**Kick-off: 2U horizontal cable manager with D-rings**

Installers who fit patch panels and switches in 19-inch racks need a way to lead patch cords sideways, keep their weight off the plugs and leave the ports in view. We want a 2U horizontal D-ring cable manager for indoor equipment rooms, 4,000 a year.

**Rack.** IEC 60297 / EIA-310: front 482.6 mm wide and 88.1 mm high, M6 rack screws on 465.1 x 76.2 mm centres, 450 mm clear between the posts. Nothing may reach into the units above or below, loaded or not. The door allows 100 mm in front of the posts.

**Cords.** A bundle is 48 cords of up to 6 mm, about 45 g per metre. It may fill no more than a third of any ring, so that single cords can still be drawn out. Support it at least every 160 mm. Cords that run across the front go in and out by hand with both plugs connected, and must not fall out by themselves. The same bundle must be able to pass to the rear at more than one place, at the same fill, without touching a metal edge.

**Loads.** Any ring takes 30 N, downward or sideways, anywhere along it, with less than 1 mm of permanent set.

**Service.** One person holds it in one hand while starting the rack screws: 1 kg at most. It comes out from the front with hand tools. A damaged ring is changed from the front with the panel still in the rack. Metal parts are earthed through the mounting.

**Cost and making.** Factory cost is to be 14 euros or less. Our shop works sheet metal and wire and has a moulding press. The budget covers one dedicated mould or die, plus simple fixtures. The wire bender can flatten a length only at its ends, and our presses take no wire that is already bent.

---

**What the cords ask for**

Forty-eight cords of 6 mm have a section of 48 × 28.3 = 1,360 mm². At a third fill, each ring and each passage to the rear needs about 4,070 mm². Over a 141 mm span the bundle weighs 48 × 0.045 × 0.141 × 9.81 = 3 N, so the 30 N in the brief is really a hand pulling on cords. It can act at the very front of a ring, and that case sizes the steel.

Everything behind the ears has to pass between posts 450 mm apart, which limits how far out the end rings can be screwed on. I put them 211.5 mm from the middle. Three rings would then stand 211.5 mm apart, over the 160 mm limit. Four stand 141 mm apart, and that leaves three spaces for passages to the rear.

**A ring that opens without a moving part**

A closed ring means threading plugs through it, which the brief rules out. A hinged gate works, but adds a pivot and a catch to 16,000 rings a year. A plain gap in the front, with one leg above the other, lets a level cord slip straight out.

So I let the legs overlap in height and stand apart sideways. The upper arm kinks to the right near its front and the lower to the left, each by 18 × sin 28° = 8.45 mm. Between 6 mm legs that leaves 2 × 8.45 − 6 = 10.9 mm, enough for a 6 mm cord held upright. The legs overlap by 21 mm, so a straight cord has to be within roughly 15° of upright to pass. Once let go it lies level on the lower arm and is shut in.

A ring 87 mm high would fit in front of the panel's 88.1, but with 30 N on every ring it would dip about 1 mm into the next unit. So the ring is 83 mm high outside and 71 mm inside. A third fill then needs 57 mm of inside depth. I take 70 mm, which gives about 4,950 mm² and room for cords that cross. The front of the ring is 82 mm from the panel's face. Going out to the door limit would raise every bending moment by a fifth for space that nobody asked for.

**Wire, and how to hold it**

Moulded rings would use up the one tool in the budget, and the passages need it more. Flat strip has edges where jackets rub. Round wire has none and needs no mould or die.

With 30 N at the front, the wire at the root bend sees 30 × 76 / 21.2 = 107 MPa in 6 mm wire. The weak place is where the ring is screwed down. There the wire is pressed to a flat pad 11.8 x 2.4 mm, which keeps its cross-section area, and beside the screw's head the pad sees 30 × 77.7 / 11.3 = 206 MPa. A 5 mm wire flattened in the same proportion would see about 355 MPa. I choose 6 mm C10C, ordered bright drawn with a yield of 350 MPa or more. Sideways, the same 30 N twists the pad to about 120 MPa in shear, against some 200 MPa at yield.

One wire bent into the whole ring would need its two pads in mid-length, and our bender flattens only ends. Two separate arms with one screw each could be made, but either could swing on its screw and close the gap. So each ring is two identical arms, one turned half round, with a 21 mm straight spine of the same wire butted between their pads. They are TIG welded on a flat jig with a pin in each hole. The welds lie between the two screws, where little of the load passes. The screws are 39 mm apart; at 43 mm their heads would ride on the pads' ramps. In 6.6 mm holes even a slack ring turns by less than 1°.

The pads are flush with the back of the wire, so the ring lies flat on the panel. Each hole is 9 mm from the pad's end. That puts the rim of the screw's head 3.75 mm from the end and leaves room for a 2 mm weld.

**Changing a ring from the front**

Welding or riveting the rings to the panel fails the service requirement, and loose nuts would need a hand behind the rack. I use M6 self-clinching nuts, pressed into the panel from the rear, with ISO 7380 M6 x 10 button-head screws that carry a locking patch. The screw passes right through the nut and stands out 1.6 mm behind it. Its head ends 5.7 mm from the panel, just below the 6 mm wire, so it does not catch cords. A long 4 mm hex key reaches it straight from the front, past the legs.

A 30 N pull at the front of the lower arm pries on its screw with about 30 × 79 / 13 = 180 N, and a sideways pull, over half the pad's width, with 30 × 79 / 5.9 = 400 N. Tightened to 4 N m, the screw holds roughly 3,300 N.

**A panel that is nearly half holes**

A round passage that leaves useful metal above and below it has a bore of about 59 mm, or 2,700 mm², which is too small. I stretch it to an oval of 114 x 61 mm. That leaves 27 mm of metal between openings for the rings, and strips only 13.5 mm high above and below.

A flat strip of that height in 2 mm sheet has a second moment of 9 mm⁴ against bending out of the panel. With the edge folded back into a flange 10 mm deep, it has over 300. So both long edges are folded. The flanges are 430 mm long and stop short of the ears, with a notch 2 mm wide and 5 mm deep at each end. The bend takes up 4 mm of the height, so the notch clears it. The widest things behind the ears are the outer nuts, at 434 mm.

The panel is DC01 steel, 2 mm thick, and weighs about 460 g. In 3 mm it would weigh 690 g and take the product over 1 kg. In 1.5 mm the sheet would keep only 42% of its local bending stiffness. At 4,000 a year a blanking die isn't worth its price, so the panel is turret punched and folded on the brake. It is punched from the rear, the side the nuts go in from.

The rack slots are 10.5 x 7 mm. The powder coat would insulate the panel, so a 20 mm square behind each ear's lower corner is masked and the rack screw presses bare steel on the post. Powder would cut off the rings as well. So on the front of each ring a 12 mm disc round one hole is masked, a little wider than the screw's head, and the bare screw and its nut lead to the panel.

**Covering the edge**

Edge strip would have to be cut and fitted by hand around 300 mm of edge, three times per panel, with a joint that can open. This is where the one mould goes: a closed grommet in TPE of 50 Shore D, 12,000 a year. Its 2.1 mm groove grips the coated sheet, and its bore leaves 111.6 x 58.6 mm, or 5,800 mm². The straight sides could be dragged inward off the edge, so the hidden rear lip reaches 4 mm over the sheet. The front lip reaches only 1.8 mm, which lets it be squeezed through from the rear.

**Order of assembly**

Punch, deburr and fold the panel, then press in eight nuts. Coat it with the threads plugged and the bonding squares masked. Pierce the arms' flattened ends while the wire is straight, since our presses take no bent wire, then bend them. Weld the rings and coat them, with one pad of each masked round its hole. The grommets go in after coating, because the powder cures at 180 to 200 °C. Then lay each ring over its nuts, start both screws and tighten them.

**Check against the brief**

- Rack fit: met. Front 482.6 x 88.1 mm, slots on 465.1 x 76.2 mm, 434 mm wide behind the ears. The powder adds about 0.14 mm to the height, still inside the 88.9 mm of two units.
- Inside 2U: met unloaded, with the rings 83 mm high, if the panel is centred as its rack screws are tightened; left 0.5 mm low, its own edge would stand about 0.2 mm into the next unit. To be tested at the extreme: with 30 N at the front of all four rings, I estimate that the inner two dip about 2 mm. The cords' own 3 N gives about a tenth of that. The full dip takes a ring to 83 / 2 + 2 = 43.5 mm, inside the 44.45 mm from the middle to the next unit. But the panel can sit 0.5 mm low in its 7 mm slots and a ring 0.3 mm low on its screws, which leaves 0.15 mm on an estimate: not shown. The dip itself is still to be worked out with this play and measured, and the ring made lower if it doesn't clear.
- Door: met, 84 mm in front of the posts, of the 100 mm allowed.
- Fill: met, 27% in the rings and 23% in each of the three openings.
- Support: met, every 141 mm.
- Loading with plugs connected, and retention: met by geometry for cords across the front. Cords through the closed openings must be unplugged at one end and drawn back before the panel comes out.
- No metal edge at the passages: met only as fitted. I estimate that about 9 N draws a grommet's straight side inward far enough to free its front lip, and 20 N its rear lip. A hand's 30 N could so bare the edge, and this stays open: the straight sides need a stiffer web or deeper lips, still to be tested.
- 30 N per ring: to be tested. The ring's stresses are below yield, and I estimate 90 to 130 MPa in the panel, where DC01 may yield at 140. That is too close for an estimate: the stress round the openings and nut holes has to be worked out before release, and a stronger sheet steel taken if it doesn't hold. A hand's full 100 N will bend an arm for good.
- Mass: met, about 800 g.
- Removal and ring change from the front: met, with a screwdriver and a hex key.
- Earthing: to be tested for the panel, on bare posts; a painted post needs a toothed washer. To be tested for the rings too: each is bare under one screw's head, and the contact from there through the screw and nut to the panel is to be measured. This takes 16,000 small masks a year.
- Cost: not costed, so the 14 euros aren't shown; welding, coating and masking above all have to be priced. One arm for both halves of the ring, stock wire, bought fasteners and a single mould serve it.

The rings are thin and don't enforce a bend radius, so the installer has to leave slack where cords turn.

design.py (build123d, millimetres) builds the pieces and their assembly, and ends with product, the parts list, where each made piece names the folder of its shop programs. Its other words: joins: how the copies of a body hold; order: each copy with the way it comes from, and how far; stands: false if it is held, hung or bolted down; mounted: what a wall, door or bench holds; carries: the load of its use; yearly: how many are made in a year; spec: the ratings, loads, sizes and flows of such a product; tools: tool points with their payload.

FILE: design.py
"""2U horizontal cable manager with four split D-rings."""
from build123d import *


# Panel, with ears to EIA-310 / IEC 60297 for 2U
WIDTH, HEIGHT = 482.6, 88.1
SLOT_PITCH_X, SLOT_PITCH_Z = 465.1, 76.2
SLOT_LENGTH, SLOT_WIDTH = 10.5, 7
SHEET, BEND_RADIUS = 2, 2
FLANGE_LENGTH, FLANGE_DEPTH, FLANGE_CORNER = 430, 10, 1.5  # the lower flange is like the upper
RELIEF_WIDTH, RELIEF_DEPTH = 2, 5  # a notch where each bend ends
OPENING_LENGTH, OPENING_HEIGHT = 114, 61
RINGS, RING_PITCH = 4, 141
SCREW_PITCH = 39  # the pads' ramps must end where the bends begin
NUT_HOLE = 8.75  # the self-clinching nut's catalogue hole
BOND_LAND = 20  # a square behind each ear's lower corner stays free of powder and bonds the panel to the post

# Ring; lengths run from corner to corner of the wire's centre line
# The bender flattens only a wire's ends, so two like arms and a spine are welded in line into one ring
WIRE, WIRE_BEND_RADIUS, TIP_CHAMFER = 6, 6, 1
WIRE_STOCK = "bright drawn wire, yield 350 MPa or more"
RING_HEIGHT, ARM_LENGTH, KINK_LENGTH, LEG_LENGTH = 77, 60, 18, 49  # a loaded ring dips and must stay inside 2U
KINK_ANGLE = 28
PAD_WIDTH, PAD_THICKNESS = 11.8, 2.4  # as the bender flattens this wire
PAD_RAMP = 1.2 * WIRE  # from flat to round
PAD_HOLE = 6.6
HOLE_FROM_END = 9  # leaves room for the weld beside the screw's head
PAD_LAND = 12  # a disc round one hole of each ring, on the front, stays free of powder and bonds the ring to its screw
SPINE_LENGTH = SCREW_PITCH - 2 * HOLE_FROM_END
PAD_LENGTH = (RING_HEIGHT - SPINE_LENGTH) / 2 - WIRE_BEND_RADIUS - PAD_RAMP
RING_LOAD = 30  # newtons on each ring

# Grommet; its groove is pressed onto the coated sheet's edge all round
WEB, LIP_REACH, LIP_THICKNESS, LIP_EDGE = 1.2, 1.8, 1, 0.5
GROOVE, SQUEEZE, BORE_DRAFT = 2.1, 0.2, 3
REAR_LIP_REACH, REAR_LIP_THICKNESS = 4, 1.5  # keeps the straight runs from lifting off the edge
GROMMET_STOCK = "TPE of 50 Shore D"

# Button-head screw ISO 7380 M6 x 10, in a self-clinching nut M6
THREAD, HEAD_DIAMETER, HEAD_HEIGHT, HEAD_RIM, HEAD_TOP, KEY, KEY_DEPTH = 6, 10.5, 3.3, 0.5, 5, 4, 2.1
SCREW_LENGTH, SCREW_CHAMFER = 10, 0.6  # bought with a locking patch on the thread
NUT_DIAMETER, NUT_HEIGHT, NUT_SHANK, NUT_SHANK_LENGTH = 11, 4, 8.7, 0.9

# Patterns on the panel's face, about its middle
RING_PLACES = GridLocations(RING_PITCH, 0, RINGS, 1)
OPENING_PLACES = GridLocations(RING_PITCH, 0, RINGS - 1, 1)
SCREW_PLACES = GridLocations(RING_PITCH, SCREW_PITCH, RINGS, 2)
SLOT_PLACES = GridLocations(SLOT_PITCH_X, SLOT_PITCH_Z, 2, 2)


def make_panel():
    """Origin in the middle of the front face; the flanges point to the rear."""
    with BuildPart() as panel:
        with BuildSketch(Plane.YZ) as channel:
            Rectangle(FLANGE_DEPTH, HEIGHT, align=(Align.MIN, Align.CENTER))
            fillet(channel.vertices().group_by(Axis.X)[0], BEND_RADIUS + SHEET)
            with Locations((SHEET, 0)):
                RectangleRounded(2 * FLANGE_DEPTH, HEIGHT - 2 * SHEET, BEND_RADIUS, align=(Align.MIN, Align.CENTER), mode=Mode.SUBTRACT)
        extrude(amount=FLANGE_LENGTH / 2, both=True)
        fillet(panel.edges().filter_by(Axis.Z).group_by(Axis.Y)[-1], FLANGE_CORNER)
        # Ears
        with BuildSketch(Plane.XZ):
            Rectangle(WIDTH, HEIGHT)
            Rectangle(FLANGE_LENGTH, HEIGHT, mode=Mode.SUBTRACT)
            with GridLocations(FLANGE_LENGTH + RELIEF_WIDTH, HEIGHT, 2, 2):
                SlotOverall(2 * RELIEF_DEPTH, RELIEF_WIDTH, rotation=90, mode=Mode.SUBTRACT)
        extrude(amount=-SHEET)
        # Rack slots, cable openings and holes for the nuts
        with BuildSketch(Plane.XZ):
            with SLOT_PLACES:
                SlotOverall(SLOT_LENGTH, SLOT_WIDTH)
            with OPENING_PLACES:
                SlotOverall(OPENING_LENGTH, OPENING_HEIGHT)
            with SCREW_PLACES:
                Circle(NUT_HOLE / 2)
        extrude(amount=-SHEET, mode=Mode.SUBTRACT)
    return panel.part


def pad(end):
    """A wire's end at that point, pressed flat at its back and pierced; the wire runs on upward."""
    flat = Plane(end + Vector(0, (WIRE - PAD_THICKNESS) / 2, 0))
    neck = Plane(end).offset(PAD_LENGTH + PAD_RAMP)
    quarters = [Edge.make_circle(WIRE / 2, neck, start, start + 90) for start in range(45, 360, 90)]
    with BuildPart() as flattened:
        with BuildSketch(flat):
            Rectangle(PAD_WIDTH, PAD_THICKNESS)
        extrude(amount=PAD_LENGTH)
        loft([flattened.faces().sort_by(Axis.Z)[-1], Face(Wire(quarters))], ruled=True)
        with Locations(Plane.XZ.shift_origin((0, 0, end.Z + HOLE_FROM_END))):
            Hole(PAD_HOLE / 2)
    return flattened.part


def arm_corners():
    """The arm's centre line, from the tip of its leg to the end of its pad."""
    root = Vector(0, -WIRE / 2, RING_HEIGHT / 2)
    kink = root + Vector(0, -ARM_LENGTH, 0)
    front = kink + Vector(0, -KINK_LENGTH, 0).rotate(Axis.Z, KINK_ANGLE)
    return [front - Vector(0, 0, LEG_LENGTH), front, kink, root, Vector(0, root.Y, SCREW_PITCH / 2 - HOLE_FROM_END)]


def make_ring_arm():
    """The upper arm; turned half round it is the lower. Origin on the panel's face, midway between the screws."""
    corners = arm_corners()
    with BuildPart() as arm:
        with BuildLine() as centre_line:
            FilletPolyline(*corners, radius=WIRE_BEND_RADIUS)
        with BuildSketch(Plane(corners[0])):
            Circle(WIRE / 2)
        sweep(path=centre_line.wire().order_edges()[:-1])
        chamfer(arm.edges().sort_by(Axis.Z)[0], TIP_CHAMFER)
        add(pad(corners[-1]))
    return arm.part


def make_ring_spine():
    """The round wire between the two pads. Origin in its middle."""
    with BuildPart() as spine:
        with BuildSketch():
            Circle(WIRE / 2)
        extrude(amount=SPINE_LENGTH / 2, both=True)
    return spine.part


def around_opening(reach):
    """The opening's outline, that much larger all round."""
    return SlotOverall(OPENING_LENGTH + 2 * reach, OPENING_HEIGHT + 2 * reach)


def make_grommet():
    """Origin in the middle of the groove; the bore runs along z, which points to the front."""
    with BuildPart() as grommet:
        with BuildSketch():
            around_opening(SQUEEZE)
        extrude(amount=GROOVE / 2, both=True)
        with BuildSketch(Plane.XY.offset(GROOVE / 2)):
            around_opening(LIP_REACH)
        extrude(amount=LIP_THICKNESS)
        with BuildSketch(Plane.XY.offset(-GROOVE / 2)):
            around_opening(REAR_LIP_REACH)
        extrude(amount=-REAR_LIP_THICKNESS)
        with BuildSketch():
            around_opening(-WEB)
        extrude(amount=GROOVE / 2 + REAR_LIP_THICKNESS, both=True, taper=-BORE_DRAFT, mode=Mode.SUBTRACT)
        levels = grommet.edges().group_by(Axis.Z)
        fillet(levels[0] + levels[-1], LIP_EDGE)
    return grommet.part


def make_screw():
    with BuildPart() as screw:
        with BuildSketch(Plane.XZ):
            with BuildLine():
                side = Polyline((HEAD_TOP / 2, HEAD_HEIGHT), (0, HEAD_HEIGHT), (0, -SCREW_LENGTH), (THREAD / 2, -SCREW_LENGTH),
                                (THREAD / 2, 0), (HEAD_DIAMETER / 2, 0), (HEAD_DIAMETER / 2, HEAD_RIM))
                RadiusArc(side @ 0, side @ 1, HEAD_DIAMETER / 2)
            make_face()
        revolve()
        chamfer(screw.edges().sort_by(Axis.Z)[0], SCREW_CHAMFER)
        with BuildSketch(Plane.XY.offset(HEAD_HEIGHT)):
            RegularPolygon(KEY / 2, 6, major_radius=False)
        extrude(amount=-KEY_DEPTH, mode=Mode.SUBTRACT)
    return screw.part


def make_clinch_nut():
    with BuildPart() as nut:
        with BuildSketch():
            Circle(NUT_DIAMETER / 2)
        extrude(amount=NUT_HEIGHT)
        with BuildSketch():
            Circle(NUT_SHANK / 2)
        extrude(amount=-NUT_SHANK_LENGTH)
        Hole(THREAD / 2)
    return nut.part


def on_panel(pattern, y=0):
    """A pattern's points in the product, y behind the panel's face."""
    return [(place.position.X, y, HEIGHT / 2 + place.position.Y) for place in pattern.local_locations]


def copies(piece, count):
    return [f"{piece}-{n + 1}" for n in range(count)]


if __name__ == "__main__":
    panel, arm, spine, grommet = make_panel(), make_ring_arm(), make_ring_spine(), make_grommet()
    screw, nut = make_screw(), make_clinch_nut()
    assembly = Compound(children=[
        Location((0, 0, HEIGHT / 2)) * panel,  # Panel-1
        *[Location(at, (-90, 0, 0)) * nut for at in on_panel(SCREW_PLACES, SHEET)],  # Clinch nut
        *[Location(at, (90, 0, 0)) * grommet for at in on_panel(OPENING_PLACES, SHEET / 2)],  # Grommet
        *[Location(at, (0, turn, 0)) * arm for at in on_panel(RING_PLACES) for turn in (180, 0)],  # Ring arm
        *[Location(at) * spine for at in on_panel(RING_PLACES, -WIRE / 2)],  # Ring spine
        *[Location(at, (90, 0, 0)) * screw for at in on_panel(SCREW_PLACES, -PAD_THICKNESS)],  # Screw
    ])

LOWER_ARMS, UPPER_ARMS = copies("Ring arm", 2 * RINGS)[::2], copies("Ring arm", 2 * RINGS)[1::2]
WELDMENTS = {ring: parts for ring, *parts in zip(copies("Ring", RINGS), copies("Ring spine", RINGS), LOWER_ARMS, UPPER_ARMS)}

product = {
    "name": "2U horizontal D-ring cable manager",
    "yearly": 4000,
    "pieces": {
        "Panel": {"folder": "panel", "material": "steel DC01", "finish": "black paint"},
        "Ring arm": {"folder": "ring_arm", "material": "cold-heading steel C10C", "finish": "black paint"},
        "Ring spine": {"folder": "ring_spine", "material": "cold-heading steel C10C", "finish": "black paint"},
        "Grommet": {"folder": "grommet", "material": "TPE", "finish": "dark grey plastic"},
        "Screw": {"bought": f"ISO7380 M{THREAD}x{SCREW_LENGTH}", "finish": "zinc steel"},
        "Clinch nut": {"bought": f"CLINCH M{THREAD}", "finish": "zinc steel"},
    },
    "joins": [
        # The nuts are self-clinched: the sheet flows into a groove and serrations on the shank, drawn plain
        *[[nut, "Panel-1", "press"] for nut in copies("Clinch nut", 2 * RINGS)],
        # A TIG fillet, 2 long on the pad, fills the step at each end of the spine and runs down both sides; the back stays flat
        *[[arm, spine, "weld"] for spine, *arms in WELDMENTS.values() for arm in arms],
    ],
    "order": [
        {"put": ["Panel-1"]},
        # The nuts go into the bare panel, which is powder coated after this step
        {"put": copies("Clinch nut", 2 * RINGS), "from": [0, 1, 0], "travel": 15},
        {"put": copies("Grommet", RINGS - 1), "from": [0, 1, 0], "travel": 15},
        # Each ring is welded on a flat jig with a pin in each hole, then powder coated with one pad's land masked
        *[{"group": ring, "steps": [{"put": arms}, {"put": [spine], "from": [0, -1, 0], "travel": 10}]}
          for ring, (spine, *arms) in WELDMENTS.items()],
        *[{"put": [f"@{ring}"], "from": [0, -1, 0], "travel": 10} for ring in WELDMENTS],
        # Tightened to 4 N m
        {"put": copies("Screw", 2 * RINGS), "from": [0, -1, 0], "travel": 15},
    ],
    # The cords lie on the lower arms
    "carries": [{"on": [lower], "newtons": RING_LOAD} for lower in LOWER_ARMS],
    "stands": False,
    "mounted": ["Panel-1"],  # by four screws and cage nuts that belong to the rack
    "spec": {
        "mates": [["Panel-1", "rack 19 2U"]],
        "swap": {"pull": [0, -1, 0], "grip": "Ring arm-4", "tools": True},
        # Cords that hang on an upper arm, and cords that are dragged along the panel
        "loads": [{"on": "Ring arm-4", "newtons": RING_LOAD, "way": [0, 0, -1]},
                  {"on": "Ring arm-5", "newtons": RING_LOAD, "way": [1, 0, 0]}],
        "size": [WIDTH, 92, HEIGHT],
        "grams": 800,
    },
}
